We mount frozen protein crystals as a service at synchrotron beamlines, and we build and maintain our own stations. We need a robotic sample changer. It stores crystals in liquid nitrogen, takes one out, puts it on the goniometer and brings the last one back, day and night, inside a locked radiation hutch.

Samples must stay cold on the way. A worn or iced gripper must be changed, and positions checked, without anyone going in. If power or air fails, or the stop circuit opens, nothing may fall or drift. Our own fitters must be able to repair every joint at a bench, by one person, for fifteen years.

Each hutch offers 230 V mains, dry air at 6 bar and liquid nitrogen at 1.5 bar. The floor takes M12 anchors.

We are a machine-building shop with a few fitters. Ten stations a year can't pay for expensive tools.

| Need | Target or limit |
|---|---|
| Volume | 10 a year |
| Samples stored | at least 400, on 22 mm SPINE pins in 67 mm pucks of 16 |
| Exchange at the goniometer | 10 s at most |
| Load on the tool face | 2 kg; face to ISO 9409-1-31.5-4-M5 |
| Goniometer's pin mount | 1,200 mm above the floor, 250 mm behind the worktop's rear edge, at whatever point along it suits the station; facing up or tilted up to 30° |
| Crystallisation plates | room for at least 4, ANSI/SLAS 1-2004 |
| Floor space, store open, arm at rest | 1,500 x 1,000 mm |
| Mass, dry | 360 kg at most |
| Works cost | €120,000 a station |
| Product-specific tools | €25,000 in all |

**Design reasoning**

## What the samples ask

400 samples at 16 to a puck make 25 pucks. A 500 mm puck plate holds centres out to 206 mm. At 78 mm pitch, the best square grid gives 24 seats there, or 384 samples, which is too few. A hexagonal grid gives 29 seats, or 464.

The tilted mount needs more than a four-axis arm, and the 10 s exchange rules out a trip to the store between removing one pin and placing the next. So the arm has six axes, and its tool carries two pairs of tongs.

## Choices that fix the layout

| Question | Chosen | Rejected, and why |
|---|---|---|
| Arm | own six-axis arm | four-axis arm: can't tilt 30°. Complete bought arm: its joints aren't ours to repair |
| Store | vacuum-jacketed Dewar | 60 mm of foam: about 38 W more loss (0.025 x 0.41 m² x 220 K / 0.06 m) |
| Lid | hinged at the left end | sliding: the table ends 43 mm to the Dewar's left, and the arm stands to its right |
| Arm links | sand castings | from solid: the upper arm alone needs a 31 kg block. Die casting: tools for five links break the budget |
| Table | 15 mm aluminium, 31 kg | the same plate in steel: 90 kg, and 379 kg in all |

The arm stands in the rear right corner. The farthest pin is 788 mm from its axis, with the wrist 89 mm above the shoulder: a stretch of 793 mm. Links of 400 and 450 mm reach 850. The nearest pin, at 324 mm, bends the elbow 134° of its 152.5°.

## Keeping nitrogen in and frost off the seal

The inner shell is also the neck, so its thickness sets the loss. At 0.8 mm it conducts about 58 W over 68 mm of dry wall (1,456 mm² x 12 W/m K x 226 K / 68 mm). A 75 W heater ring at the rim makes that up. Air pressure puts only 0.1 x 290 / 0.8 = 36 MPa in this shell.

Vacuum loads the 580 mm inner floor with 27 kN. Six phenolic tubes hold the two 8 mm floors apart. If they carry all of it, they bear about 24 MPa across their vent holes.

The aluminium puck guide shrinks more than the steel plate below it. Three dowels in radial slots keep it centred while it does.

The lid and its arm weigh about 16 N m on the hinge. A vane actuator opens them with 40 N m at 6 bar. For closing, a regulator holds the line at 1.5 bar, or 10 N m. The far edge then presses with (10 + 16) / 0.66 = 39 N. The lid swings 110°, so that the wrist can reach the seats by the hinge.

## Picking a pin without warming it

Each pair of tongs closes to a cavity round the pin. The cavity is 25 mm deep, and the crystal stands 19 mm above the tips. The stainless blades are waisted to 9 mm and sit on phenolic pads, which slow the heat from the jaws. With its puck's play, a pin can stray about 0.3 mm; the tongs' mouth has a 0.8 mm lead-in. The grippers close by spring, so loss of air doesn't drop a sample.

A ball-lock changer under a collision sensor takes the tools. The rack has four keyed places, for a spare gripper, a touch probe, a distance laser and the tool in use.

## Torque, joint by joint

Axis 2 is worst with the arm stretched out level. With estimated link masses, and the load's centre 100 mm past the tool face: 9.81 x (10 x 0.25 + 4 x 0.4 + 4.4 x 0.7 + 0.6 x 0.87 + 2 x 1.02) = 96 N m.

| Axis | Needed, N m | Reducer, rated | Motor x ratio, before losses | Brake x ratio |
|---|---|---|---|---|
| 1 | 60, for 10 rad/s² on 6 kg m² | 118 | 192 | 240 |
| 2 | 96 | 118 | 192 | 240 |
| 3 | 28 | 63 | 112 | 128 |
| 4 | 4 | 16 | 25 | 30 |
| 5 | 4 | 5.4 | 10.7 | in the motor |
| 6 | 1, load 50 mm off axis | 2.2 | 6.4 | in the motor |

Crossed roller bearings in the reducers of axes 1 to 5 take the tilting loads. On axes 1 and 2, sixteen M5 screws hold 16 x 6.5 kN x 0.15 x 36 mm = 560 N m by friction, against a peak of 304.

Axis 5 turns at 1,065°/s. Its belt steps up 30:20, so the motor runs at 5,917 of its 6,000 rpm. The reducer's input then turns at 8,875 rpm, and greased units of size 14 usually stop at 8,500: before release its maker must allow that, or the axis must slow to 1,020°/s. Axis 1 at 435°/s asks 5,800 rpm of its motor, so its reducer runs in oil.

## Joints that one fitter can rebuild

Axes 1 to 4 are cartridges: reducer, frameless motor, rear bearing, brake and encoder, all built on one turned housing. Each is built on the bench and bolted into its link. Axes 1 and 2 share one size, which saves parts and spares.

As far as the wrist the harness runs inside the arm, where it can't catch on the lid or gather ice. From there the tool's lead and air tubes go on in one sleeve, in loose turns round the flange. A fixed sleeve in each hollow shaft keeps the harness off the spinning parts; the largest is 24 mm inside, for a 21 mm bundle. Slack coils take up the turning of axes 1 and 4.

## Pieces and how they are made

| Pieces | Material | Process |
|---|---|---|
| Legs, rails, mullion | S235 box tube | sawn, drilled, welded, powder coated |
| Panels, cabinet floor | S235 sheet | laser cut flat |
| Table, rack and hotel plates | 6061 | laser cut, then milled or drilled |
| Dewar shells and floors | 304 | laser cut, shells rolled, TIG welded |
| Puck plate; guide | 430; 6061 | laser cut, milled |
| Lid pan; plug and collar | ABS; foam | vacuum formed; routed |
| Five arm links | A356 | sand cast with 3 mm on machined faces |
| Motor housings, rotor shafts | C45 | turned |
| Wrist and tool bodies; tongs | 6061; 304 | milled |
| Wrist covers, encoder carriers | PA12 | sintered |

The castings need draft and a parting plane; the vacuum-formed pan needs 3° on its sides. Plates cost no tooling.

Bought: reducers, motors, brakes, arm controller, tool changer, grippers, lid actuator, valves, sensors and nitrogen fittings.

## Building it and getting back in

1. Weld and coat the frame; fit controller and table.
2. Weld the Dewar, pump it down, set its two locating pins in the table and bolt it from below.
3. Add hinge, lid, hotel, rack and pedestal.
4. Build the arm from the base outward, threading the harness at each joint.
5. Pipe, wire, hang the panels, and teach positions cold.

The 24 V supply, fieldbus modules and safety relay sit in a front drawer on slides; the arm controller stands on the cabinet floor. The wrist draws out of the forearm with its plugs still connected; tensioning a belt needs that too.

## Check against the brief

| Target | Verdict |
|---|---|
| 10 a year | to be tested on the first batch; patterns and one forming tool are the main product-specific tools |
| 400 samples | met: 464 |
| 10 s exchange | to be tested |
| 2 kg, ISO face | face met. Load met by estimate: 96 of 118 N m. Links a quarter heavier would bring it to about 114, so the first castings are weighed |
| Goniometer mount | missed in part. Behind the arm, reach is met facing up, and tilted 30° toward the station or along its edge. Tilted 30° away from it, the wrist would have to bend 128°, and the collision sensor would strike the forearm. Before release the arm needs a taller riser than the 50 mm one drawn, which lets the forearm come in flatter and the wrist bend less. By estimate 200 mm would bring the bend to 109°, and to 113° as the tongs draw back 30 mm off the pin, but from the arm's present rest place the tongs could then strike the open lid's seal and the port shelf. The riser's height, a new rest place and paths clear of both, with all seats and tools in reach, have to be worked out together. Clearance to beamline equipment to be tested |
| 4 plates | met for storage: 5. No tool grips a plate yet, so they are moved by hand |
| Floor space | met: about 1,340 x 860 mm with the lid right back |
| 360 kg | by estimate 320 kg as drawn, but about 334 with a 200 mm riser: not shown until the first station is weighed |
| Samples stay cold | to be tested |
| Tool change and position checks from outside | provided by changer, rack, probe and laser, once the parked probe's dust cap is left off; to be tested |
| Nothing falls or drifts | at rest, axes 1 to 4 met by brake torque; stopping from speed, and the wrist and lid brakes, to be tested |
| Bench repair by one person, for 15 years | repair to be tested; reducer and bearing lives, and the supply of spares, still to be worked out |
| €120,000; €25,000 of tools | not costed, which must be done before release; sand castings, flat panels and the shared cartridge serve them |
| Hutch supplies, M12 anchors | anchors met: a 13.5 mm hole in each foot. Mains: 8 + 1.2 + 3.5 = 12.7 A, so each hutch must confirm a 16 A circuit. Air and nitrogen flow to be tested |

Trade-offs: the lid has no safety edge and presses harder toward its hinge, so it moves only with the hutch door shut. Both pairs of tongs can pick together only from a puck's inner ring. The shelf's two round ports are too narrow for the double tongs and serve hand tools. Nitrogen boils off into the hutch, and no oxygen alarm is in the model yet: the buyer has still to say whether each hutch has one, and any without must get one before nitrogen is let in.

design.py (build123d, millimetres) builds the pieces and their assembly, and ends with product, the parts list, where each made piece names the folder of its shop programs. Its other words: bodies: what moves as one, the first standing still; joins: how the copies of a body hold; joints: a tree, each at 0 in the pose drawn; stops: copies that meet at the end of a range; couples: gears, screws, belts and cables; cables: drawn only; order: each copy with the way it comes from, and how far; show: about six seconds of the product at work; stands: false if it is held, hung or bolted down; mounted: what a wall, door or bench holds; yearly: how many are made in a year; spec: the ratings, loads, sizes and flows of such a product; drives: what moves each axis; tools: tool points with their payload. Part 1 of 6:

FILE: design.py
import math
from bisect import bisect
from collections import defaultdict
from functools import cache
from itertools import accumulate
from types import SimpleNamespace as Sizes

from build123d import *


# ---------------------------------------------------------------- sizes: fits and fasteners
CLEARANCE = {2.5: 2.9, 3: 3.4, 4: 4.5, 5: 5.5, 6: 6.6, 8: 9, 10: 11, 12: 13.5}
CAP_HEAD = {2.5: 4.5, 3: 5.5, 4: 7, 5: 8.5, 6: 10, 8: 13, 10: 16, 12: 18}
BUTTON_HEAD = {3: (5.7, 1.65), 4: (7.6, 2.2), 5: (9.5, 2.75), 6: (10.5, 3.3)}
NUT = {4: (7, 3.2), 6: (10, 5.2), 8: (13, 6.8)}
LARGE_WASHER = {4: (12, 4.3, 1), 8: (24, 8.4, 2)}  # ISO 7093
PITCH = {2.5: 0.45, 3: 0.5, 4: 0.7, 5: 0.8, 6: 1, 8: 1.25, 10: 1.5, 12: 1.75, 16: 2}
SUNK_HEAD = 2.24  # ISO 10642, in thread diameters
LEAD_IN = 0.4  # chamfer of seats and spigots
EDGE_BREAK = 0.4  # chamfer of the cut edges that a hand meets, on pieces too large to tumble
SLIP = 0.04  # play of a pilot or a bonded seat
EASY = 0.12  # play of a large spigot in a casting
TIGHT, SNUG, LIGHT = 0.02, 0.015, 0.007  # interference of a press fit; of a dowel or a slow bearing's outer ring; of an inner ring
RACEWAY = 0.3  # depth of a ball bearing's groove
BONDED, FLOATING, MINIATURE = 0.02, 0.02, 0.004  # play of a thin bearing's outer ring that is bonded, and of one that slides; interference of a 6 mm inner ring
DOWEL_L, DOWEL_PLAY = 10, 0.02
DIAMONDS = {3: (0.5, 2.1), 5: (0.8, 3.5)}  # a diamond pin's lands and its waist; with its dowel or pilot it takes up 0.08 in their spacing
DIAMOND_HEAD, DIAMOND_NECK = 0.008, (0.6, 0.2)  # its head is ground so far under size (g6), down to an undercut of this length and depth
CLINCH = {4: (5.4, 7.9, 2), 5: (6.4, 8.7, 2), 6: (8.7, 11, 4)}  # shank, body and height
# Screws in the arm, the tools and the lid are set with thread locker, and bearings that don't float with retaining compound. What is bonded in the Dewar takes cryogenic epoxy.

# ---------------------------------------------------------------- sizes: cabinet
TABLE_L, TABLE_W, TABLE_T, TABLE_Z = 1080, 710, 15, 690
FRAME_X, FRAME_Y = 525, 340  # half sizes over the legs
LEG_X, LEG_Y, TUBE_WALL, TUBE_R = 50, 100, 4, 5
TOP_RAIL_W, RAIL = 50, 40
FOOT_L, FOOT_T = 110, 8
LOW_RAIL_Z = 85
FRAME_Z = TABLE_Z - TABLE_T
BAY_Z0, BAY_Z1 = LOW_RAIL_Z + RAIL, FRAME_Z - RAIL
BAY_X, BAY_Y = FRAME_X - LEG_X, FRAME_Y - LEG_Y
LEG_HOLES = range(95, 520, 105)
MULLION_X, CROSS_RAIL_X = 12, 215
PANEL_T, PANEL_SCREW, PANEL_GAP, PANEL_BACK = 2, 4, 2, 5  # the back face lies this far inside the frame
TAB_W, TAB_H, TAB_T, TAB_HOLE = 30, 40, 4, 25
SIDE_TAB_X, END_TAB_Y, MULLION_SCREW = 455, 177, 11
PANEL_SCREW_Z = (BAY_Z0 + TAB_HOLE, BAY_Z1 - TAB_HOLE)
FLOOR_T, FLOOR_Y, FLOOR_INLETS, EARTH_AT, CABLE_HOLE = 3, 325, [(-380, 240), (-320, 240)], (-350, 190), (-455, 250)
EARTH_BAR_AT, EARTH_BAR, EARTH_BAR_SCREW, EARTH_WAYS = (-230, 220), (120, 12, 10), 52, range(-35, 36, 10)
DUMP_VALVE_AT, DUMP_VALVE_SCREW = (40, 200), 28
ISOLATOR_AT, ISOLATOR_SCREW, END_EARTH = (-120, 400), 18, (-50, 400)  # on the left end panel
ENTRY_AT, ENTRY_HOLE, ENTRY_BORE, ENTRY_SLOT = (-400, 611), 32, 24, 20  # for the arm's cable and air, in the rear panel and open to its top edge
DRAWER_X, DRAWER_Z, DRAWER_W, DRAWER_H, DRAWER_T = -232, 531, 456, 133, 3
DRAWER_SCREWS = [(x, z) for x in (-220, 220) for z in (-28, 28)]
HANDLE_X, HANDLE_SPAN, HANDLE_OUT = 200, 88, 38
TRAY_W, TRAY_FRONT, TRAY_D, TRAY_H, TRAY_SIDE, TRAY_T = 380, 410, 240, 116, 40, 2
SLIDE_H, SLIDE_L, SLIDE_T, SLIDE_TRAVEL, SLIDE_AT = 27, 250, 10, 175, (5, 22)  # its front end and middle line on the tray
RAIL_HOLES, RUNNER_HOLES = (37, 133, 229), (35, 125, 215)  # back from the slide's front end
HANGER_Y, HANGER_W, HANGER_T = 325, 30, 4
DIN_RAIL_L, DIN_RAIL_Y, DIN_SCREW_X = 376, 110, 180
STRIP_X, STRIP_Y, STRIP_Z, STRIP_FOOT = 170, 222, 100, 16  # the clamp that grips the leads where they leave the drawer
TRAY_EARTH, FRONT_STUD, FRONT_EARTH, EARTH_WINDOW = (-168, 180), (4, 10, 8), (100, -20), (48, 16, 15)  # studs on the tray's floor and the front's back; the flange's window reaches along the lug
CONTROLLER_X, CONTROLLER = 260, (258, 520, 200)
CONTROLLER_SCREWS = [(x, y) for x in (-141, 141) for y in (-220, 220)]
NAME_PLATE, NAME_PLATE_AT = (236, 64, 1), (340, 196)
TABLE_SCREWS = [(500, -300), (500, 0), (500, 300), (-500, 150), (-500, 300)]
TABLE_SPARES, LOW_RAIL_HOLE = [(484, -280), (480, -85), (484, 20), (500, 165), (492, 330)], 10  # M5 for accessories; the end rails' vent
TABLE_BUSH = 14  # hole and length of the tapped bushes that are welded into the rails
EYE_BOLT_AT, FILL_VALVE_AT = (-495, -322), (-458, -196)
AIR_Y, AIR_Z, AIR_W, AIR_OUT = -16, 570, 108, 78
BRACKET_H, BRACKET_FOOT, BRACKET_ARM, BRACKET_T, BRACKET_SCREW, BRACKET_WINDOW = 76, 28, 100, 3, (18, 26), (28, 24)
PANEL_EARTH, STUD_L = (-166, 566), 10
DRYER_Y, DRYER_Z, DRYER_OUT, DRYER_LEAN, DRYER_SCREW = -216, 596, 44, 12, 12

# ---------------------------------------------------------------- sizes: Dewar
DEWAR_X, DEWAR_D, DEWAR_H = -147, 700, 230  # heights are above the table
RIM_T, RIM_EDGE, MOUTH_D, LAND_Y = 6, 3, 544, -177  # the rim cover runs on under the shelf, as a land for the lid's seal
RIM_HEATER = (574, 1.5)  # 75 W against the 58 W that the neck draws off
VESSEL_D, VESSEL_Z, VESSEL_PLATE, SHELL_T, JACKET_T = 580, 72, 8, 0.8, 3  # the inner shell is thin, as it is the neck too
WELD_LIP, WELD_RELIEF = 1.5, 3  # where a thin wall is welded to a plate, a groove this wide and deep leaves the plate a lip
STRUT_D, STRUT_WALL, STRUT_CIRCLE, STRUT_H = 25, 3, 340, VESSEL_Z - VESSEL_PLATE  # six hold the floors apart against the vacuum
STRUT_VENT = 3  # across each, so that it is pumped down with the jacket
NECK_Z = DEWAR_H - RIM_T
STUD_CIRCLE, BLANKET_T, GETTER = 440, 10, (100, 8)
DEWAR_STUD, DEWAR_PIN, DEWAR_PINS = (8, 30, 10), (12, 10), [(-STUD_CIRCLE / 2, 0), (STUD_CIRCLE / 2, 0)]  # four studs hold it down; two pins locate it, in a hole and a slot
PUMP_ANGLE, PUMP_Z, PUMP_D = 205, 60, 19
BURST_ANGLE = 148
FILL_ANGLE, FILL_H, FILL_D, FILL_R, FILL_COLLAR, FILL_FOLDS = 120, 160, 12, (280, 372), 18, (304, 340)  # through both shells, above the liquid
SEPARATOR_R, SEPARATOR_D, SEPARATOR_Z = 268, 20, (100, 168)
CONDUIT_AT, CONDUIT_Z = (125, -230), (-50, 156)  # it takes the sensors' leads, and ends above the liquid
BELLOWS_D, BELLOWS_Z, BELLOWS_PITCH = 16, (14, 58), 4  # in the vacuum, where they take up the shrinkage of cooling
COLLAR_H, COLLAR_CONE, CONE_ANGLE = 52, 30, 30
PUCK_PLATE_D, PUCK_PLATE_Z, PUCK_PLATE_T, GUIDE_T = 500, 92, 4, 8
PUCK_Z = PUCK_PLATE_Z + PUCK_PLATE_T
PUCK_D, PUCK_H, PUCK_PITCH, PUCK_NOTCH = 67, 10, 78, 6  # Unipuck
PUCK_PLAY, PIN_PLAY = 0.2, 0.1  # in a window and in a seat; together they let a pin stray about 0.3
INSERT_Y = 5  # the puck plate stands so far behind the Dewar's middle, so that the jaws clear the land at the front row
GUIDE_LEAD_IN, POST_SPIGOT, CREEP = 2, 8, 1  # a spigot or dowel has so far to slide each way in its radial slot
PUCK_ROWS = {3: 2, 2: 5, 1: 6, 0: 5, -1: 6, -2: 5}
PUCK_SEATS = [((k - (n - 1) / 2) * PUCK_PITCH, row * PUCK_PITCH * math.sqrt(3) / 2) for row, n in PUCK_ROWS.items() for k in range(n)]
PIN_CIRCLES = ((24.2, 5), (52.6, 11))  # Unipuck: 5 + 11 places
PIN_BASE, PIN_CAP, PIN_SEAT, PIN_LEAD_IN = 12, 9.6, 2, 0.6  # SPINE cap, and how deep it stands in the puck
PIN_MAGNET, KEEPER = (3, 1), (6, 3)  # about 2 N on a pin and 20 N on the puck
PROBE_HOLE, SENSOR_D, SENSOR_X = 20, 8, -22
SHIELD_D, SHIELD_H, PUCK_POST = 75, 35, (7, 56)
SHELF_R, SHELF_Y, SHELF_X, SHELF_T = 308, -191, 200, 12
SHELF_SCREWS, SHELF_SUNK = [(-177, -228), (177, -228)], 1.5
PORTS, PORT_D = [(-118, -218), (60, -218)], 35  # for hand tools; the tongs are dried in the blower's stream
SLOT_AT, SLOT = (-18, -230), (48, 30)
VENT_AT, THERMOCOUPLE_AT, LEVEL_AT, LEVEL_SCREW = (-12, -203), (-168, -204), (108, -210), 11

# ---------------------------------------------------------------- sizes: lid
LID_R, LID_FLAT, LID_CORNER, PAN_SHEET, PAN_DRAFT = 286, 189, 14, 2.5, 3
SEAL_T, SEAL_SQUEEZE, SEAL_W = 3, 1, 8  # soft foam, 4 thick, shut down to 3
LID_PLATE_T, PLUG_FLANGE, PLUG_INSET, PLUG_H = 5, 12, 4, 36
PLUG_R, PLUG_FLAT = 247, 138  # at its underside
PAN_T, PAN_SCATTER = 2.1, 0.1  # the sheet thins as it is drawn, and not evenly
PAN_H = PLUG_FLANGE + LID_PLATE_T + PAN_T
LID_TOP = SEAL_T + PAN_H + PAN_SCATTER
HINGE_X, HINGE_Z = -376, 95  # from the middle of the Dewar's top
LID_OPEN, LID_RANGE = 85, 110
LID_ARM_W, LID_ARM_T, LID_ARM_END, LID_HUB_R = 60, 18, -60, 22
LID_SCREWS = [(x, y) for x in (-230, -85) for y in (-18, 18)]
POST_Y, POST_T, POST_FOOT, HINGE_D = 85, 15, (-8, 22), 20
HINGE_FOOT, HINGE_FOOT_SCREW = (30, 200, 12), 50
POST_SCREWS = (-1, 15)
ACTUATOR_SCREW, ACTUATOR_END, HINGE_SOCKET = 29, 14, 40  # the flange and the stop ring close the housing, and are equally thick
CHAMBER_D, CHAMBER_L, VANE_HUB, VANE_T, VANE_GAP = 76, 66, 30, 8, 0.1  # two vanes, in a chamber each
VANE_AT, VANE_SPARE = -40, 5  # the vanes' angle with the lid shut, and how far they could turn on, so that the lid lands on its seal
STOP_RING_Z = ACTUATOR_END + CHAMBER_L
LEVER_Z, ACTUATOR_L = STOP_RING_Z + ACTUATOR_END + 0.5, STOP_RING_Z + 35
ABSORBER_AT, ABSORBER_LEAN, ABSORBER = (43, -46, STOP_RING_Z + 18), 21, (16, 78)
PLUNGER = (8, 21)  # an absorber's, standing as the shut lid leaves it
STOP_LEVER, STOP_SLOT = (30, 25, 45), (30, 8, 37)  # its two radii and their spacing; the slot's length, width and middle
REGULATOR_T = 22

# ---------------------------------------------------------------- sizes: arm
ARM_X, ARM_Y = 368, 215
PEDESTAL, PEDESTAL_T, PEDESTAL_SCREW, RISER_D, RISER_H, RISER_BORE, RISER_BOLTS = 244, 15, 102, 243, 50, 120, 180
ARM_Z = TABLE_Z + PEDESTAL_T + RISER_H
SHOULDER_Z, UPPER_ARM, SIDE_OFFSET, FOREARM, WRIST = 275, 400, 20, 450, 70
WRIST_Z = 1210
AXIS_1_FACE, AXIS_2_FACE, AXIS_3_FACE, AXIS_4_FACE = 165, 87, 66, 114  # the reducers' output faces, along each axis
PILOT, RUNNING_GAP = 2, 1  # a link sinks over the output by the one, and clears the link before it by the other
BASE_D, BASE_WALL, BAND_D, BASE_BAND, BASE_BOLTS, LUG_R, LUG_H, DOWEL_R = 178, 10, 168, 18, 210, 121, 40, 81
BASE_RIB, BASE_MOUTH, DECK_SPOT = (30, 93.5, 125), 147, (12, 2)  # a rib over each lug; the mouth lets a driver reach the deck's spot faces
BASE_FLAT, PLATE_W, PLATE_H, PLATE_T, PLATE_Z, WINDOW = 89, 108, 112, 4, 68, (82, 92)
PLATE_SCREWS = [(u, v) for u in (-48, 48) for v in (-50, 50)]
PLUG_V, PLUG_FLANGE_T, PLUG_CUT_OUT, PLUG_SCREWS = -26, 4.5, (65, 35), [(u, v) for u in (-41.5, 41.5) for v in (-16, 16)]  # heavy-duty connector, size 10 B, as wide as its contacts need
POWER, SIGNALS = -15, 17  # the middles of its two fields of contacts
SOCKETS, AIR_PORTS = [(-2, 34), (-4, 8), (22, 14)], [(-28, 6), (-28, 30)]
BASE_BOARD, BASE_BOARD_AT, BASE_BOARD_HOLES, STANDOFF_L = (58, 50), (9, 18), [(u, v) for u in (-25, 25) for v in (-21, 21)], 16
ENCODER_PLUGS, CONTROLLER_PLUG, USER_PLUG = [(u, v) for v in (21, 13) for u in (-9, 9)], (-2, 4.5), (24.5, 7)  # on the base board
SHOULDER_ROWS = [(170, -87, 87, -87, 87, 2), (190, -87, 87, -87, 87, 2), (230, -87, 83, -86, 86, 2.3), (262, -86, 78, -85, 85, 2.6), (360, -86, 76, -85, 85, 2.6)]
SHOULDER_DOME, SHOULDER_BARREL, SHOULDER_WALL = 82, 166, 9
BARREL_RUN_OUT = 20  # degrees each side of its lowest point, where the barrel's rim runs into the body and has no chamfer
BEAM_R, BEAM_Y, BEAM_PARTING, BEAM_WALL, BEAM_EDGE = (84, 66), (126, 186), 150, 8, 16
NECK_R, COVER_Y = (81, 63), 192
SHOULDER_COVER = Sizes(d=152, mouth=120, screws=136, dome=7, screw_l=16)
ELBOW_COVER = Sizes(d=118, mouth=92, screws=105, dome=12, screw_l=20)
ACCESS_COVER = Sizes(d=92, mouth=68, screws=80, dome=5, screw_l=10)
SERVICE_COVER, SERVICE_AT = Sizes(d=118, mouth=92, screws=105, dome=5, screw_l=10), (-88, 268)  # over the encoder of axis 2
COVER_SPIGOT, CORD = 6, 2
ELBOW_ROWS = [(-103, -62, 62, -46, 46, 6), (-40, -62, 62, -46, 46, 6), (42, -62, 62, -46, 46, 6), (62, -57, 57, -46, 46, 3.4), (84, -51, 51, -47, 47, 2.3), (102, -48, 48, -48, 48, 2), (114, -48, 48, -48, 48, 2)]
ELBOW_BACK, ELBOW_WALL, ELBOW_PAD, ELBOW_MOUTH, BACK_COVER_T = -100, 6, 108, (60, 88), 14
BACK_SCREWS = [(y, z) for y in (-31, 31) for z in (-48, 48)]
CAP_X, CAP_D, CAP_HOLE, CAP_Z = -64, 44, 32, 61
VALVE_SCREW = 14
FOREARM_ROWS = [(119, -48, 48, -48, 48, 2), (150, -48, 48, -48, 48, 2), (200, -47, 47, -48, 48, 2.25), (240, -46, 46, -48, 48, 2.4), (260, -45, 45, -50, 50, 2.8), (285, -43, 43, -55, 55, 4.5), (330, -42, 42, -55, 55, 4.5), (397, -42, 42, -55, 55, 4.5)]
FOREARM_WALL, SEAM_X, SEAM_LEAN = 4, -68, 14  # the wrist's sizes are from its centre
CHEEK_R, CHEEK_Y, TONGUE_Y, TONGUE_H, TONGUE_X, WRIST_SCREW_X, SEAT_X = 40, (27, 39), 33, 64, -135, -92, -100
WRIST_COVER_Y, WRIST_COVER_EDGE, WRIST_COVER_SCREWS = 55, 10, [(-48, -24), (-48, 24)]
BRIDGE_X, BRIDGE_SCREW, BRIDGE_HOLE_Z = (-82, -70), 20, -24
WRIST_EARTH = (-123, 16)
HEAD_R, HEAD_Y, NOSE_X = 26, 19, (26, 46)
MOTOR_X, MOTOR_W, MOTOR_L, MOTOR_SCREW, ANGLE_HEAD, MOTOR_NECK = -105, 40, 110, 16, 25, 33  # the motors lie along the forearm, behind their angle heads
MOTOR_SUNK = 2.5  # their screws' heads lie under the belts
WRIST_PLUG, PLUG_NOSES, PLUG_NOSE_L, PLUG_SUNK = (18, 26, 12), [(12, 8, 7.5), (8, 6, -7.5)], 5, 2  # on each motor's back; the noses' sizes and places, for power and encoder
LOOP_R, LOOP_X, LOOP_PITCH = 32, 154, 14.4  # the harness's service loop in the forearm
BELT_Y, BELT_W, PULLEY_TEETH, MOTOR_TEETH, WRIST_SHAFT, WRIST_FLAT, SET_SCREW_L = 43.5, 6, 20, 30, 6, 2.5, 5  # HTD 3M; pulleys and shafts stay 3 clear of the forearm's cored wall
MITRE_TEETH, MITRE_MODULE, MITRE_FACE, MITRE_BACK = 16, 1, 3.5, 15.5
TRUNNION_Y, TRUNNION_D, TRUNNION_FLANGE = (16, 36), 20, 40
BEND_UNIT = Sizes(flange=66, flange_z=(-5, 0), pcd=58, body=50, behind=5, ahead=13, out_d=40, out_z=15, out_pcd=30, outs=8, shaft=14.5, start=0)
ROLL_UNIT = Sizes(flange=52, flange_z=(0, 4), pcd=45, body=38, behind=17.5, ahead=9, out_d=30, out_z=13, out_pcd=13, outs=4, shaft=39.5, start=30)
FLANGE_D, FLANGE_PCD, FLANGE_RECESS, FLANGE_T = 40, 31.5, 20, 12  # ISO 9409-1-31.5-4-M5
READER_H, READER_GAP = 0.9, 1.75  # the optical reader, and the air between it and its disc
ENCODER_BOARD, ENCODER_BOARD_HOLES, ENCODER_HOLE, READER_X, BOARD_T = (20, 24), [(-7, -9), (-7, 9)], 2.4, 6.2, 1.6
COUNTER_AT, COUNTER_ANGLE, BOARD_LOBE = (8.5, -6.1), 21, [(9, -12), (12, -9), (12, -6), (10, -2.5)]  # the turn counter lies on a lobe, wholly over each size of disc and along its track
WAVE_H, WAVE_W, WAVE_BITE, BRAKE_SPIGOT = 1.5, 2.8, 0.2, 1  # a wave washer's room behind the rear bearing, its width, and how far it is drawn into the ring


def drive_sizes(**given):
    """A joint cartridge along z, from the reducer's seat: output above, then rotor, rear bearing, brake and encoder below."""
    s = Sizes(**given)
    s.rim_z = s.out_z - PILOT - RUNNING_GAP
    s.in_z = s.out_z + 1 - s.length
    s.stack_z = s.in_z - 6 - s.stack
    s.wall_z = s.stack_z - 7
    s.back_z = s.wall_z - s.bearing[2] - WAVE_H
    s.brake_z = s.back_z - s.brake_l
    s.disc_z = s.brake_z - 6
    s.carrier_z = s.disc_z - 4.5
    s.board_z = s.disc_z - READER_H - READER_GAP
    s.link_z = s.out_z + s.wall
    s.journal, s.disc_d = s.bearing[0], s.brake_pcd - 9
    s.flat = s.journal / 2 - 0.8
    s.board_r = s.disc_d / 2 + 5
    s.track_r = math.hypot(s.board_r - COUNTER_AT[0], COUNTER_AT[1])
    return s


DRIVE_32 = drive_sizes(size=32, ratio=80, rated=118, peak=304, flange=147, flange_t=11, pcd=132, screw=5, screw_l=30, body=115, depth=32.5, out_z=25, out_d=97, out_pcd=72, out_screw=5,
                       length=65.5, bore=36, shaft=44, in_d=54, in_pcd=45, in_screw=4, in_screw_l=20, grams=(3060, 900, 400), stator=100, stack=15, gap_d=75, rotor_bore=62, torque=2.4,
                       motor_grams=(505, 177), can=121, can_t=8, bearing=(35, 47, 7), hollow=29, sleeve=25, bundle=21, brake_d=76, brake_l=17, brake_pcd=66, brake_screw=4, brake_screw_l=25, holds=3, lead_d=7,
                       outs=16, out_screw_l=20, dowel=5, wall=10, clamp_d=84, wave_t=0.45, wave_free=3.2, preload=40, pole_pairs=20)
DRIVE_25 = drive_sizes(size=25, ratio=80, rated=63, peak=137, flange=115, flange_t=9, pcd=102, screw=4, screw_l=25, body=90, depth=27.5, out_z=21, out_d=76, out_pcd=57, out_screw=4,
                       length=55.5, bore=29, shaft=35, in_d=42, in_pcd=35.5, in_screw=3, in_screw_l=20, grams=(1428, 420, 200), stator=85, stack=13, gap_d=63, rotor_bore=51, torque=1.4,
                       motor_grams=(332, 120), can=95, can_t=6, bearing=(25, 37, 7), hollow=20, sleeve=18, bundle=16, brake_d=62, brake_l=14, brake_pcd=53, brake_screw=3, brake_screw_l=20, holds=1.6, lead_d=6,
                       outs=16, out_screw_l=16, dowel=3, wall=7, clamp_d=66, wave_t=0.35, wave_free=2.7, preload=30, pole_pairs=16)
DRIVE_17 = drive_sizes(size=17, ratio=50, rated=16, peak=34, flange=84, flange_t=7, pcd=74, screw=3, screw_l=20, body=64, depth=28.5, out_z=20, out_d=54, out_pcd=40, out_screw=3,
                       length=56.5, bore=19, shaft=24, in_d=34, in_pcd=27.5, in_screw=2.5, in_screw_l=16, grams=(680, 200, 120), stator=60, stack=10, gap_d=43, rotor_bore=35, torque=0.5,
                       motor_grams=(138, 54), can=68, can_t=5, bearing=(20, 32, 7), hollow=16.5, sleeve=15, bundle=13, brake_d=46, brake_l=14, brake_pcd=39, brake_screw=3, brake_screw_l=20, holds=0.6, lead_d=5,
                       outs=12, out_screw_l=16, dowel=3, wall=9, clamp_d=47, wave_t=0.3, wave_free=2.5, preload=25, pole_pairs=10)
TURN_HUB = Sizes(s=DRIVE_32, d=173, ring=12, spigot=140, play=EASY, length=5, rim=6, pcd=159, count=12, screw=5, screw_l=20, foot=22)  # the shoulder and the forearm are drawn down on these
ROLL_HUB = Sizes(s=DRIVE_17, d=96, ring=11, spigot=68, play=SLIP, length=5, rim=5, pcd=82, count=8, screw=4, screw_l=16, foot=17)
SHOULDER_FOOT, FOREARM_X = AXIS_1_FACE - PILOT + TURN_HUB.ring, AXIS_4_FACE - PILOT + ROLL_HUB.ring
STOCK = 3  # on the castings' machined faces
BOLTS, BOLT_START, DECK = 8, 22.5, 13  # screws in a reducer's flange; the wall that a cartridge stands on
# At class 8.8 and a friction of 0.15, the outputs' screws hold 560, 270 and 79 N m, and those of the two hubs 930 and 190 N m.
CLAMP_T, SPOT_FACE, SLEEVE_WALL, MOTOR_PLUG = 2, 2, 0.5, (7, 11, 16)

# ---------------------------------------------------------------- sizes: tools, from the flange's face downward
SENSOR_Z, MASTER_Z, TOOL_PLATE_Z, WING_Z, TOOL_BODY_Z, GRIPPER_Z, TIP_Z = -20, -42, -56, -62, -76, -121, -252
WING_D, TOOL_BODY, TOOL_SCREWS, MASTER_SCREWS = 76, (46, 54), 44, 58
TOOL_AIR, TOOL_LEADS = [(-7, 22), (7, 22)], (0, -22)  # ways through the body
TOOL_DOWELS, PLATE_DOWELS = [(32.5, 0), (-31.5, 8)], [(-26, 0), (26, 0)]  # the rack takes a tool one way round only
LOCK_BALL, LOCK_R, LOCK_Z, LOCK_PINS, LOCK_BOSS = 5, 11.4, -49.5, [(20, 5), (-20, 4)], 26  # the pins' places and diameters
AIR_NIPPLES, SPRING_PINS = [(-7, 39), (7, 39)], [(x, 44) for x in (-6, -2, 2, 6)]
TIP_X = 11.5  # the tongs span two places of a puck's inner ring; at any other pin the second pair stays shut, in a gap
GRIPPER, GRIPPER_SCREW, GRIPPER_DOWELS, JAW_GUIDE = (22, 40), 9, (0, -16), 34
GUIDE_PLAY, GUIDE_RELIEF = 0.02, 0.2  # a jaw's neck guides it sideways, and the sides of its head stay clear
JAW_T, JAW_H, SPACER_T, TONG_W, TONG_T, TONG_SCREWS, TONG_DOWELS = 5, 28, 2, 14, 6.3, (-10.5, -17.5), (-4.5, -23.5)
JAW_SLOT = 3.6  # a jaw has a hole for the upper dowel, and a slot so long for the lower
TONG_LIP, TONG_RELIEF = (0.7, 1), 0.5  # each tip's lip laps the other's rebate; the blades stay apart
CAVITY_R, CAVITY_L, TIP_L, TIP_EDGE, TONG_WAIST = 5, 20, 32, 3, 9  # the cold cavity closes on a SPINE cap
MOUTH_LEAD_IN, MOUTH_ANGLE, PICK_Z = 0.8, 30, 2.8  # the open mouth takes a cap 1.1 off its middle; the tips stop so high above the pin's foot
MOUTH_L = MOUTH_LEAD_IN / math.tan(math.radians(MOUTH_ANGLE))
JAW_GRIP, JAW_STROKE = 0.1, 1.2  # how far a jaw is open on a cap, and at its stop, where it still passes between the pins
CAVITY_Y = PIN_CAP / 2 - CAVITY_R - JAW_GRIP
HEATER, HEATER_Z = (44, 7, 26), -104
RACK_X, RACK_W, RACK_Y, RACK_T, RACK_FOOT, RACK_Z, RACK_PLATE_T = 270, 190, -343, 16, 50, 882, 12
RACK_OUTLINE = [(128, -440), (315, -440), (372, -355), (372, -192), (176, -192), (176, -272), (128, -305)]
RACK_PLACES, RACK_WINDOW, RACK_SCREWS, RACK_FOOT_SCREWS = [(172, -396), (262, -396), (306, -256), (220, -236)], (50, 62), (-70, 0, 70), (-60, 60)
TOOL_GUIDE, TOOL_GUIDE_ANGLES, TOOL_GUIDE_SCREW = (14, 22, 12), (130, 130, 270, 270), 6
HOTEL_X, HOTEL_Y, HOTEL_POST_Y, HOTEL_POST, HOTEL_BASE = 262, -102, 56, (20, 69), (88, 146, 6)
HOTEL_SHELVES, HOTEL_SHELF_T, HOTEL_SPACER, HOTEL_TOP, HOTEL_BASE_SCREWS = 5, 8, (14, 19), (96, 168, 6), [(16, 22), (16, -22)]
HOTEL_ROD = 170
NEST_W, NEST_BACK, NEST_DEPTH, NEST_LEAD_IN = 86.3, -44, 2, 1  # for an ANSI/SLAS 1-2004 plate, 127.76 x 85.48
TEACH_PLATE, TEACH_AT, TEACH_POSTS, TEACH_POST = (88, 68, 5), (-6, 14), [(-34, -24), (-34, 24)], (10, 34)
TEACH_ROD, ROD_HOLDER, ROD_HOLDER_AT, ROD_Z = (5, 150), (14, 22), (34, 0), -16

# ---------------------------------------------------------------- modelling helpers
X, Y, Z = Vector(1, 0, 0), Vector(0, 1, 0), Vector(0, 0, 1)
UP, DOWN = (Align.CENTER, Align.CENTER, Align.MIN), (Align.CENTER, Align.CENTER, Align.MAX)
CUT = Mode.SUBTRACT


def spot(x, y, z, normal=Z, along=None):
    """A place on a face, with its z pointing out of the face."""
    return Location(Plane((x, y, z), x_dir=along or (Y if abs(normal.X) > 0.9 else X), z_dir=normal))


def spots(points, z=0, normal=Z):
    return [spot(x, y, z, normal) for x, y in points]


def polar(r, angle):
    return r * math.cos(math.radians(angle)), r * math.sin(math.radians(angle))


def bolt_circle(d, count, z=0, start=0, normal=Z):
    return spots([polar(d / 2, start + 360 * k / count) for k in range(count)], z, normal)


def on(frame, places):
    return [frame * place for place in places]


def rod(d, z0, z1, at=Location(), mode=Mode.ADD):
    with Locations(at * Pos(0, 0, min(z0, z1))):
        Cylinder(d / 2, abs(z1 - z0), align=UP, mode=mode)


def block(xs, ys, zs, mode=Mode.ADD):
    with Locations((sum(xs) / 2, sum(ys) / 2, sum(zs) / 2)):
        Box(*(abs(b - a) for a, b in (xs, ys, zs)), mode=mode)


def holes(places, d, depth, above=0):
    with Locations(*(place * Pos(0, 0, above) for place in places)):
        Cylinder(d / 2, depth + above, align=DOWN, mode=CUT)


def counterbores(places, m, depth, sunk):
    holes(places, CLEARANCE[m], depth)
    holes(places, CAP_HEAD[m] + (0.5 if m < 5 else 1), sunk)


def countersinks(places, m, depth, above=0):
    """For ISO 10642 heads; the cone runs on above the place where the face is curved."""
    r = SUNK_HEAD * m / 2 + above
    holes(places, CLEARANCE[m], depth)
    with Locations(*(place * Pos(0, 0, above) for place in places)):
        Cone(m / 2, r, r - m / 2, align=DOWN, mode=CUT)


def seat(place, d, depth, lead_in=LEAD_IN):
    """A bore with a lead-in."""
    holes([place], d, depth)
    with Locations(place):
        Cone(d / 2, d / 2 + lead_in, lead_in, align=DOWN, mode=CUT)


def half_section(points, edge=LEAD_IN):
    """The (r, z) outline of a turned piece as a face in XZ, its square outside corners chamfered."""
    ring = [Vector(r, 0, z) for r, z in points]
    sense = sum(a.cross(b).Y for a, b in zip(ring, ring[1:] + ring[:1]))
    corners = []
    for a, p, b in zip(ring[-1:] + ring, ring, ring[1:] + ring[:1]):
        u, v = (p - a).normalized(), (b - p).normalized()
        if edge and p.X > 0 and u.cross(v).Y * sense > 0 and abs(u.dot(v)) < 0.01 and min((p - a).length, (b - p).length) > 2.2 * edge:
            corners += [p - u * edge, p + v * edge]
        else:
            corners.append(p)
    return Face(Wire.make_polygon(corners))


def turned(points, edge=LEAD_IN, mode=Mode.ADD):
    revolve(half_section(points, edge), Axis.Z, mode=mode)


def ring_of(outer, inner, z0, z1, edge=LEAD_IN):
    turned([(inner / 2, z0), (outer / 2, z0), (outer / 2, z1), (inner / 2, z1)], edge)


def outline(points, radius=0):
    """A flat outline; a third number gives a corner its own radius."""
    face = Face(Wire.make_polygon([(p[0], p[1], 0) for p in points]))
    for p in points:
        if r := p[2] if len(p) > 2 else radius:
            face = face.fillet_2d(r, [face.vertices().sort_by_distance((p[0], p[1], 0))[0]])
    return face


def oblong(w, h, radius=0, x=0, y=0):
    return outline([(x + a * w / 2, y + b * h / 2) for a, b in ((-1, -1), (1, -1), (1, 1), (-1, 1))], radius)


def slab(face, z0, z1, at=Location(), mode=Mode.ADD):
    extrude(at * Pos(0, 0, z0) * face, z1 - z0, dir=Plane(at).z_dir, mode=mode)


def break_edges(faces):
    """Chamfers the outlines of flat faces, and their windows that aren't round."""
    chamfer([edge for face in faces for wire in (face.outer_wire(), *(w for w in face.inner_wires() if len(w.edges()) > 1)) for edge in wire.edges()], EDGE_BREAK)


def faces_at(body, axis, *levels):
    return [face for level in levels for face in body.faces().filter_by(axis).filter_by_position(axis, level - 0.01, level + 0.01)]


def d_bore(d, flat, z0, z1):
    """A bore with a flat toward +x."""
    slab((Face(Wire.make_circle(d / 2)) - oblong(d, 2 * d, x=flat + d / 2)).face(), z0, z1, mode=CUT)


def threads(places, m, depth, male=False, pitch=None):
    return [{"male": male, "d": m, "pitch": pitch or PITCH[m], "from": p.position, "to": (p * Pos(0, 0, -depth)).position} for p in places]


SIDE = Location(Plane.XZ)  # an outline drawn in x and z; its thickness runs toward -y
END = Location(Plane.YZ)  # an outline drawn in y and z; its thickness runs toward +x


def section(x, y0, y1, z0, z1, n, slope):
    """The outline across X at x. n: 2 an ellipse, 3 full, 6 nearly square. Both halves lean in from the parting by slope, the draft."""
    y, half, mid, edges = (y0 + y1) / 2, (y1 - y0) / 2, (z0 + z1) / 2, []
    for high in (z1 - mid, z0 - mid):
        lean = min(slope * abs(high), 0.6 * half)
        turns = [k * math.pi / 400 for k in range(401)]
        rise = [abs(math.sin(t)) ** (2 / n) if 0 < k < 400 else 0 for k, t in enumerate(turns)]
        fine = [Vector(x, y + (half - lean * r) * math.copysign(abs(math.cos(t)) ** (2 / n), math.cos(t)), mid + high * r) for t, r in zip(turns, rise)]
        run = [0, *accumulate((b - a).length for a, b in zip(fine, fine[1:]))]
        marks = [(bisect(run, s := run[-1] * k / 12) - 1, s) for k in range(1, 12)]
        points = [fine[0], *(fine[i] + (fine[i + 1] - fine[i]) * ((s - run[i]) / (run[i + 1] - run[i])) for i, s in marks), fine[-1]]
        ways = [Vector(0, -lean, way * high).normalized() * (run[-1] / 12) for way in (1, -1)]
        edges.append(Edge.make_spline(points, ways, parameters=list(range(13)), scale=False))
    return Wire(edges)


def even(rows):
    """Rows at even steps, on curves that pass through the given ones and never overshoot them."""
    steps = [math.hypot(b[0] - a[0], max(abs(v - u) for u, v in zip(a[1:5], b[1:5]))) for a, b in zip(rows, rows[1:])]
    rates = [[(v - u) / h for u, v in zip(a, b)] for a, b, h in zip(rows, rows[1:], steps)]
    slopes = [rates[0], *([2 * p * q / (p + q) if p * q > 0 else 0 for p, q in zip(a, b)] for a, b in zip(rates, rates[1:])), rates[-1]]
    out, count = [], 24
    for i in range(count):
        s, k = i * sum(steps) / (count - 1), 0
        while k < len(steps) - 1 and s > steps[k]:
            s, k = s - steps[k], k + 1
        t, h = s / steps[k], steps[k]
        out.append([(1 + 2 * t) * (1 - t) ** 2 * a + t * (1 - t) ** 2 * h * p + t * t * (3 - 2 * t) * b + t * t * (t - 1) * h * q for a, b, p, q in zip(rows[k], rows[k + 1], slopes[k], slopes[k + 1])])
    return out


def skin(rows, at, wall=0, dome=0, draft=1.5):
    """A smooth solid through rows (x, y0, y1, z0, z1, n), parted at z = 0; with a wall, the room inside it. dome closes the last row over that depth."""
    rows = [(x, y0 + wall, y1 - wall, z0 + wall, z1 - wall, n) for x, y0, y1, z0, z1, n in rows]
    if dome:
        x, y0, y1, z0, z1, n = rows.pop()
        y = (y0 + y1) / 2
        rows += [(x - dome + (dome - wall) * math.sqrt(1 - f * f), y + (y0 - y) * f, y + (y1 - y) * f, z0 * f, z1 * f, n) for f in (1, 0.99, 0.97, 0.93, 0.87, 0.8, 0.7, 0.6, 0.5, 0.4, 0.3, 0.2, 0.12)]
    return Solid.make_loft([at * section(*row, math.tan(math.radians(draft))) for row in even(rows)])


# ---------------------------------------------------------------- standard parts
def socket_of(af, top, depth):
    slab(Face(Wire.make_polygon([(*polar(af / math.sqrt(3), 60 * k), 0) for k in range(6)])), top - depth, top, mode=CUT)


def shank(m, length):
    tip = min(0.12 * m, 0.6)
    return [(0, -length), (m / 2 - tip, -length), (m / 2, tip - length)]


@cache
def make_cap_screw(m, length):
    r = CAP_HEAD[m] / 2
    with BuildPart() as screw:
        turned([*shank(m, length), (m / 2, 0), (r, 0), (r, 0.9 * m), (0.9 * r, m), (0, m)], 0)
        socket_of(0.8 * m, m, 0.55 * m)
    return screw.part


@cache
def make_button_screw(m, length):
    d, h = BUTTON_HEAD[m]
    with BuildPart() as screw:
        turned([*shank(m, length), (m / 2, 0), (d / 2, 0), (d / 2, 0.15 * h), (0.45 * d, 0.4 * h), (0.35 * d, 0.75 * h), (0.22 * d, h), (0, h)], 0)
        socket_of(0.6 * m, h, 0.6 * h)
    return screw.part


@cache
def make_sunk_screw(m, length):
    r = SUNK_HEAD * m / 2
    with BuildPart() as screw:
        turned([*shank(m, length), (m / 2, m / 2 - r), (r, 0), (0, 0)], 0)
        socket_of(0.62 * m, 0, 0.4 * m)
    return screw.part


@cache
def make_tapping_screw(d, length):
    with BuildPart() as screw:
        turned([(0, -length), (0.09 * d, -length), (d / 2, 0.8 * d - length), (d / 2, 0), (0.95 * d, 0), (0.95 * d, 0.48 * d), (0.64 * d, 0.83 * d), (0, 0.83 * d)], 0)
        socket_of(0.6 * d, 0.83 * d, 0.4 * d)
    return screw.part


def make_set_screw():
    with BuildPart() as screw:
        turned([*shank(3, SET_SCREW_L), (1.5, 0), (0, 0)], 0)
        socket_of(1.5, 0, 2)
    return screw.part


def make_nut(m):
    flats, height = NUT[m]
    with BuildPart() as nut:
        with BuildSketch():
            RegularPolygon(flats / 2, 6, major_radius=False)
            Circle(m / 2, mode=CUT)
        extrude(amount=height)
    return nut.part


def make_large_washer(m):
    outer, bore, t = LARGE_WASHER[m]
    with BuildPart() as washer:
        ring_of(outer, bore, 0, t, 0)
    return washer.part


def make_tie_rod():
    with BuildPart() as tie:
        rod(6, -HOTEL_ROD, 0)
    return tie.part


def make_gland():
    with BuildPart() as gland:
        turned([(4.2, -8), (8, -8), (8, 0), (7.6, 0), (7.6, 5.5), (10.6, 5.5), (10.6, 19), (10, 20), (7.6, 25), (4.2, 25)], 0)
        slab(Face(Wire.make_polygon([(*polar(19 / math.sqrt(3), 60 * k), 0) for k in range(6)])) - Face(Wire.make_circle(5)), 0, 3.5)
    return gland.part


RUBBER_GROMMET_HOLE = 12  # hole in the panel
RUBBER_GROMMET_T = 2  # panel thickness
RUBBER_GROMMET_BORE = 8  # bore, for the cable
RUBBER_GROMMET_OD = 16  # flange diameter
RUBBER_GROMMET_F = 2  # flange thickness, each side
RUBBER_GROMMET_H = 6  # height over all
RUBBER_GROMMET_SKIN = 0  # skin that closes the bore at the outer face, 0 if open


def make_rubber_grommet_grommet():
    with BuildPart() as grommet:
        with Locations((0, 0, RUBBER_GROMMET_F / 2), (0, 0, -RUBBER_GROMMET_T - RUBBER_GROMMET_F / 2)):
            Cylinder(RUBBER_GROMMET_OD / 2, RUBBER_GROMMET_F)
        fillet(grommet.edges(), 0.4 * RUBBER_GROMMET_F)
        with Locations((0, 0, -RUBBER_GROMMET_T / 2)):
            Cylinder(RUBBER_GROMMET_HOLE / 2, RUBBER_GROMMET_T)  # the groove that the panel sits in
        with Locations((0, 0, RUBBER_GROMMET_F - RUBBER_GROMMET_SKIN)):
            Cylinder(RUBBER_GROMMET_BORE / 2, RUBBER_GROMMET_H - RUBBER_GROMMET_SKIN, align=(Align.CENTER, Align.CENTER, Align.MAX), mode=Mode.SUBTRACT)
        rims = grommet.edges().filter_by(GeomType.CIRCLE).filter_by(lambda e: abs(e.radius - RUBBER_GROMMET_BORE / 2) < 0.01).sort_by(Axis.Z)
        fillet(rims[:1] if RUBBER_GROMMET_SKIN else rims, 0.2 * RUBBER_GROMMET_F)
    return grommet.part


EXTERNAL_CIRCLIP_T = 1.5  # ring thickness
EXTERNAL_CIRCLIP_LUG = 5.6  # height of the lugs, across the ring
EXTERNAL_CIRCLIP_B = 3.9  # ring's width opposite the gap
EXTERNAL_CIRCLIP_HOLE = 2.5  # plier holes
EXTERNAL_CIRCLIP_WIDE = 5.0  # width of a lug, along the ring
EXTERNAL_CIRCLIP_GROOVE = 33  # groove diameter
EXTERNAL_CIRCLIP_GAP = 5.0  # gap between the lugs, fitted


def make_external_circlip_ring():
    inner = EXTERNAL_CIRCLIP_GROOVE / 2  # it sits on the groove's floor
    across = EXTERNAL_CIRCLIP_GAP / 2 + EXTERNAL_CIRCLIP_WIDE / 2  # from the middle to a plier hole
    with BuildPart() as ring:
        with BuildSketch() as flat:
            with Locations((0, 0.2 * EXTERNAL_CIRCLIP_B)):
                Circle(inner + 0.8 * EXTERNAL_CIRCLIP_B)  # off centre: the ring thins towards its lugs
            with Locations((-across, -0.6 * inner), (across, -0.6 * inner)):
                Rectangle(EXTERNAL_CIRCLIP_WIDE, inner + EXTERNAL_CIRCLIP_LUG, align=(Align.CENTER, Align.MAX))
            Circle(inner + EXTERNAL_CIRCLIP_LUG, mode=Mode.INTERSECT)
            Circle(inner, mode=Mode.SUBTRACT)
            Rectangle(EXTERNAL_CIRCLIP_GAP, inner + 2 * EXTERNAL_CIRCLIP_LUG, align=(Align.CENTER, Align.MAX), mode=Mode.SUBTRACT)
            fillet(flat.vertices(), 0.15 * EXTERNAL_CIRCLIP_B)
            down = math.sqrt((inner + EXTERNAL_CIRCLIP_LUG - EXTERNAL_CIRCLIP_HOLE) ** 2 - across**2)
            with Locations((-across, -down), (across, -down)):
                Circle(EXTERNAL_CIRCLIP_HOLE / 2, mode=Mode.SUBTRACT)  # for the pliers
        extrude(amount=EXTERNAL_CIRCLIP_T)
    return ring.part


def make_earth_lug(m):
    with BuildPart() as lug:
        ring_of(2 * m - 1, m + 0.3, 0, 0.8, 0)
        block((0.7 * m, 1.7 * m), (-0.4 * m, 0.4 * m), (0, 0.8))
        rod(0.9 * m, 1.5 * m, 3.5 * m, spot(0, 0, 0.45 * m + 0.1, X))
    return lug.part


def make_clinch_stud():
    with BuildPart() as stud:
        turned([(0, 0), (2, 0), (2, STUD_L - 0.5), (1.5, STUD_L), (0, STUD_L)], 0)
    return stud.part


def make_clinch_nut(m):
    neck, body, height = CLINCH[m]
    with BuildPart() as nut:
        turned([(m / 2, -0.9), (neck / 2, -0.9), (neck / 2, 0), (body / 2, 0), (body / 2, height), (m / 2, height)], 0)
    return nut.part


def make_dowel(d, length):
    with BuildPart() as pin:
        turned([(0, 0), (d / 2, 0), (d / 2, length), (0, length)], 0.5)
    return pin.part


def make_diamond_pin(d):
    """A round shank, an undercut, and a head that is relieved toward x down to two lands."""
    (land, waist), head, neck = DIAMONDS[d], (d - DIAMOND_HEAD) / 2, d / 2 - DIAMOND_NECK[1]
    low, high = (DOWEL_L - DIAMOND_NECK[0]) / 2, (DOWEL_L + DIAMOND_NECK[0]) / 2
    with BuildPart() as pin:
        turned([(0, 0), (d / 2, 0), (d / 2, low), (neck, low), (neck, high), (head, high), (head, DOWEL_L), (0, DOWEL_L)], 0.5)
        relief = outline([(land / 2, d / 2), (waist / 2, 0), (land / 2, -d / 2), (d, -d / 2), (d, d / 2)])
        for turn in (0, 180):
            slab(relief, high, DOWEL_L, Rot(0, 0, turn), CUT)
    return pin.part


def ball_track(bore, outer, width, play, mode):
    """The room that the balls sweep. They run in the inner ring's groove, which locates one ring by the other."""
    pitch, land = (bore + outer) / 4, bore / 2 + 0.1575 * (outer - bore)
    with Locations((0, 0, width / 2)):
        Torus(pitch, pitch - land + RACEWAY + play, mode=mode)


def make_inner_ring(bore, outer, width):
    with BuildPart() as ring:
        ring_of(bore + 0.315 * (outer - bore), bore, 0, width, 0.2)
        ball_track(bore, outer, width, 0.05, CUT)
    return ring.part


def make_outer_ring(bore, outer, width):
    """With its balls and seals."""
    inner, race = bore / 2 + 0.1575 * (outer - bore) + 0.1, outer / 2 - 0.16 * (outer - bore)
    with BuildPart() as ring:
        turned([(inner, 0.3), (race, 0.3), (race, 0), (outer / 2, 0), (outer / 2, width), (race, width), (race, width - 0.3), (inner, width - 0.3)], 0.2)
        ball_track(bore, outer, width, 0, Mode.ADD)
    return ring.part


def make_o_ring(cover):
    with BuildPart() as ring:
        Torus((cover.mouth - 3 + CORD) / 2, CORD / 2)
    return ring.part


# ---------------------------------------------------------------- cabinet
def box_tube(w, h, length):
    slab(oblong(w, h, TUBE_R), -length / 2, length / 2)
    slab(oblong(w - 2 * TUBE_WALL, h - 2 * TUBE_WALL, TUBE_R - TUBE_WALL), -length / 2, length / 2, mode=CUT)


def mitre_ends(length):
    """Both ends at 45 degrees, the long side toward +x."""
    for end in (-1, 1):
        far, w = end * length / 2, TOP_RAIL_W
        slab(outline([(w, far + end * w / 2), (-w, far - end * w * 1.5), (-w, far + end * w / 2)]), -RAIL, RAIL, SIDE, CUT)

LEG_L, LEG_MID = BAY_Z1 - FOOT_T, (BAY_Z1 + FOOT_T) / 2
BAY_H, BAY_MID = BAY_Z1 - BAY_Z0, (BAY_Z0 + BAY_Z1) / 2


def make_leg():
    with BuildPart() as leg:
        box_tube(LEG_X, LEG_Y, LEG_L)
        holes([spot(LEG_X / 2, 0, z - LEG_MID, X) for z in LEG_HOLES], 6, TUBE_WALL)  # for the rivet nuts of accessories
    return leg.part


def make_side_top_rail():
    with BuildPart() as rail:
        box_tube(TOP_RAIL_W, RAIL, 2 * FRAME_X)
        mitre_ends(2 * FRAME_X)
    return rail.part


def make_end_top_rail(side):
    with BuildPart() as rail:
        box_tube(TOP_RAIL_W, RAIL, 2 * FRAME_Y)
        mitre_ends(2 * FRAME_Y)
        holes([spot(0, RAIL / 2, -side * y, Y) for x, y in TABLE_SCREWS if x * side > 0], TABLE_BUSH, TUBE_WALL)
    return rail.part


def make_table_bush():
    """Its bevel takes the weld, which is dressed flush with the rail."""
    r = TABLE_BUSH / 2 - 0.1
    with BuildPart() as bush:
        turned([(4, 0), (r, 0), (r, TABLE_BUSH - 2.4), (r - 2.4, TABLE_BUSH), (4, TABLE_BUSH)])
    return bush.part


def make_plain_rail(length):
    with BuildPart() as rail:
        box_tube(RAIL, RAIL, length)
    return rail.part


def make_end_low_rail():
    with BuildPart() as rail:
        box_tube(RAIL, RAIL, 2 * BAY_Y)
        holes([spot(RAIL / 2, 0, 0, X)], LOW_RAIL_HOLE, TUBE_WALL)
    return rail.part


def make_mullion():
    with BuildPart() as post:
        box_tube(RAIL, RAIL, BAY_H)
        holes([spot(x, -RAIL / 2, z - BAY_MID, -Y) for x in (-MULLION_SCREW, MULLION_SCREW) for z in PANEL_SCREW_Z], PANEL_SCREW, TUBE_WALL)
    return post.part


def make_foot_plate():
    with BuildPart() as foot:
        slab(oblong(FOOT_L, LEG_Y + 4, 3, x=(LEG_X - FOOT_L) / 2 + 2), 0, FOOT_T)
        holes(spots([(-55, 0)], FOOT_T), CLEARANCE[12], FOOT_T)  # floor anchor
        holes(spots([(0, 0)], FOOT_T), 10, FOOT_T)  # vents the leg
    return foot.part


def make_panel_tab():
    with BuildPart() as tab:
        slab(outline([(-TAB_W / 2, 0), (TAB_W / 2, 0), (TAB_W / 2, TAB_H, 5), (-TAB_W / 2, TAB_H, 5)]), 0, TAB_T)
        holes([spot(0, TAB_HOLE, TAB_T)], PANEL_SCREW, TAB_T)
    return tab.part


EARTH_BAR_SCREWS, DUMP_VALVE_SCREWS = ([(-x, 0), (x, 0)] for x in (EARTH_BAR_SCREW, DUMP_VALVE_SCREW))
FLOOR_NUTS = [EARTH_AT] + [(x + u, y + v) for (x, y), screws in (((CONTROLLER_X, 0), CONTROLLER_SCREWS), (EARTH_BAR_AT, EARTH_BAR_SCREWS), (DUMP_VALVE_AT, DUMP_VALVE_SCREWS)) for u, v in screws]


def make_cabinet_floor():
    x, y, a, b = BAY_X - 3, FLOOR_Y, MULLION_X - RAIL / 2 - 6, MULLION_X + RAIL / 2 + 6
    notch = PANEL_BACK + RAIL + 6 - FRAME_Y
    with BuildPart() as floor:
        slab(outline([(-x, -y), (a, -y), (a, notch), (b, notch), (b, -y), (x, -y), (x, y), (-x, y)], 3), 0, FLOOR_T)
        holes(spots(FLOOR_NUTS, FLOOR_T), CLINCH[6][0], FLOOR_T)
        holes(spots(FLOOR_INLETS, FLOOR_T), 16, FLOOR_T)  # mains and the stop circuit come in here
        for k in range(6):
            slab(oblong(12, 240, 5.9, x=-300 + 50 * k), 0, FLOOR_T, mode=CUT)  # cooling air
        break_edges(floor.faces().filter_by(Axis.Z))
    return floor.part


def panel(u0, u1, screws):
    """A flat panel seen from outside, with heights from the floor."""
    slab(oblong(u1 - u0, BAY_H - 2 * PANEL_GAP, 2, (u0 + u1) / 2, BAY_MID), 0, PANEL_T)
    holes(spots([(u, z) for u in screws for z in PANEL_SCREW_Z], PANEL_T), CLEARANCE[PANEL_SCREW], PANEL_T)


def make_left_front_panel():
    with BuildPart() as sheet:
        panel(PANEL_GAP - BAY_X, MULLION_X - 3, (-SIDE_TAB_X, MULLION_X - MULLION_SCREW))
        slab(oblong(TRAY_FRONT + 14, TRAY_H + 8, 2, DRAWER_X, DRAWER_Z), 0, PANEL_T, mode=CUT)
        holes(spots([(DRAWER_X + u, DRAWER_Z + v) for u, v in DRAWER_SCREWS], PANEL_T), CLINCH[4][0], PANEL_T)
        break_edges(sheet.faces().filter_by(Axis.Z))
    return sheet.part


def make_right_front_panel():
    with BuildPart() as sheet:
        panel(MULLION_X + 3, BAY_X - PANEL_GAP, (SIDE_TAB_X, MULLION_X + MULLION_SCREW))
        break_edges(sheet.faces().filter_by(Axis.Z))
    return sheet.part


def make_rear_panel():
    with BuildPart() as sheet:
        panel(PANEL_GAP - BAY_X, BAY_X - PANEL_GAP, (-SIDE_TAB_X, SIDE_TAB_X))
        for k in range(6):
            slab(oblong(300, 8, 3.9, -CONTROLLER_X, 480 + 20 * k), 0, PANEL_T, mode=CUT)  # warm air leaves
        holes([spot(*ENTRY_AT, PANEL_T)], ENTRY_HOLE, PANEL_T)
        block((ENTRY_AT[0] - ENTRY_SLOT / 2, ENTRY_AT[0] + ENTRY_SLOT / 2), (ENTRY_AT[1], BAY_Z1), (0, PANEL_T), CUT)
        break_edges(sheet.faces().filter_by(Axis.Z))
    return sheet.part


def make_cable_entry():
    """A slit grommet. The cable, with its plugs on, is laid in through the panel's slot, and the grommet is put round it."""
    r, groove = ENTRY_HOLE / 2 + 3, ENTRY_HOLE / 2
    with BuildPart() as grommet:
        turned([(ENTRY_BORE / 2, -3), (r, -3), (r, 0), (groove, 0), (groove, PANEL_T), (r, PANEL_T), (r, PANEL_T + 3), (ENTRY_BORE / 2, PANEL_T + 3)], 0.8)
    return grommet.part


ISOLATOR_SCREWS = [(u * ISOLATOR_SCREW, v * ISOLATOR_SCREW) for u in (-1, 1) for v in (-1, 1)]


def make_end_panel():
    with BuildPart() as sheet:
        panel(PANEL_GAP - BAY_Y, BAY_Y - PANEL_GAP, (-END_TAB_Y, END_TAB_Y))
        holes([spot(*ISOLATOR_AT, PANEL_T)], 10, PANEL_T)
        holes(on(Pos(*ISOLATOR_AT), spots(ISOLATOR_SCREWS, PANEL_T)), CLEARANCE[4], PANEL_T)
        holes([spot(*END_EARTH, PANEL_T)], 4, PANEL_T)
        break_edges(sheet.faces().filter_by(Axis.Z))
    return sheet.part


def make_isolator():
    """A cam switch behind the panel, with shrouded terminals."""
    with BuildPart() as switch:
        slab(oblong(44, 44, 3), -30, 0)
        holes(spots(ISOLATOR_SCREWS), 4, 12)
        holes([spot(0, 0, 0)], 6.1, 8)
        holes([spot(22 * u, 11 * v, -24, X * u) for u in (-1, 1) for v in (-1, 1)], 4, 5)
    return switch.part


def make_isolator_handle():
    """The front plate, and the knob with its padlock eye."""
    with BuildPart() as handle:
        slab(oblong(48, 48, 3), 0, 5)
        rod(29, 5, 9)
        slab(oblong(8, 34, 3), 9, 25)
        rod(6, -PANEL_T - 7, 0)
        holes([spot(4, 10, 17, X)], 7, 8)
        holes(spots(ISOLATOR_SCREWS, 5), CLEARANCE[4], 5)
    return handle.part


def make_earth_bar():
    """One wire to a terminal."""
    length, w, h = EARTH_BAR
    with BuildPart() as bar:
        slab(oblong(length, w), 0, h)
        for x in EARTH_WAYS:
            rod(6, h, h + 3, Pos(x, 0))
        holes([spot(x, w / 2, h / 2, Y) for x in EARTH_WAYS], 4, w)
        holes(spots(EARTH_BAR_SCREWS, h), CLEARANCE[6], h)
    return bar.part


def make_dump_valve():
    """Without current it shuts off the lid's air and vents the line."""
    with BuildPart() as valve:
        slab(oblong(2 * DUMP_VALVE_SCREW + 16, 36, 4), 0, 3)
        slab(oblong(36, 36, 3), 3, 50)
        slab(oblong(24, 30, 3), 50, 84)
        rod(14, 18, 44, spot(0, 0, 16, Y))  # silencer
        holes([spot(18 * u, 0, 36, X * u) for u in (-1, 1)], 4.2, 8)
        holes(spots(DUMP_VALVE_SCREWS, 3), CLEARANCE[6], 3)
    return valve.part


AIR_SCREWS = [(AIR_Y + side * (AIR_W / 2 + BRACKET_SCREW[0]), AIR_Z + v * BRACKET_SCREW[1]) for side in (-1, 1) for v in (-1, 1)]
DRYER_SCREWS = [(DRYER_Y, DRYER_Z + v * DRYER_SCREW) for v in (-1, 1)]
PANEL_WAYS = [(AIR_Y + 26, AIR_Z), (DRYER_Y, DRYER_Z)]  # air lines and the dryer's lead


def make_service_panel():
    with BuildPart() as sheet:
        panel(PANEL_GAP - BAY_Y, BAY_Y - PANEL_GAP, (-END_TAB_Y, END_TAB_Y))
        holes(spots(AIR_SCREWS, PANEL_T), CLINCH[5][0], PANEL_T)
        holes(spots(DRYER_SCREWS, PANEL_T), CLEARANCE[5], PANEL_T)
        holes([spot(*PANEL_EARTH, PANEL_T)], 4, PANEL_T)
        holes(spots(PANEL_WAYS, PANEL_T), RUBBER_GROMMET_HOLE, PANEL_T)
        break_edges(sheet.faces().filter_by(Axis.Z))
    return sheet.part


def make_name_plate():
    with BuildPart() as plate:
        slab(oblong(*NAME_PLATE[:2], 2), 0, NAME_PLATE[2])
        break_edges(plate.faces().sort_by(Axis.Z)[-1:])
    return plate.part


HANDLE_SCREWS = [(u, v * HANDLE_SPAN / 2) for u in (-HANDLE_X, HANDLE_X) for v in (-1, 1)]


def make_drawer_front():
    with BuildPart() as front:
        slab(oblong(DRAWER_W, DRAWER_H, 2), 0, DRAWER_T)
        break_edges(front.faces().filter_by(Axis.Z))
        holes(spots(HANDLE_SCREWS, DRAWER_T), CLEARANCE[4], DRAWER_T)
        countersinks(spots(DRAWER_SCREWS, DRAWER_T), 4, DRAWER_T)
    return front.part


def flange_of(t, height):
    """A bend of inside radius t and its upright leg, in section, from the edge of a flat at the origin."""
    with BuildSketch() as profile:
        with Locations((0, 2 * t)):
            Circle(2 * t)
            Circle(t, mode=CUT)
        Rectangle(2 * t, 2 * t, align=Align.MIN, mode=Mode.INTERSECT)
        with Locations((t, 2 * t)):
            Rectangle(t, height - 2 * t, align=Align.MIN)
    return profile.sketch.face()


RAIL_SCREWS, STRIP_SCREWS = ([(-x, y), (x, y)] for x, y in ((DIN_SCREW_X, DIN_RAIL_Y), (STRIP_X, STRIP_Y - STRIP_FOOT)))
EARTH_WINDOW_AT = (FRONT_EARTH[0] + EARTH_WINDOW[2], TRAY_H / 2 + FRONT_EARTH[1])


def runner_screws(side):
    return [spot(side * (TRAY_W / 2 + TRAY_T), SLIDE_AT[0] + y, SLIDE_AT[1], -X * side) for y in RUNNER_HOLES]
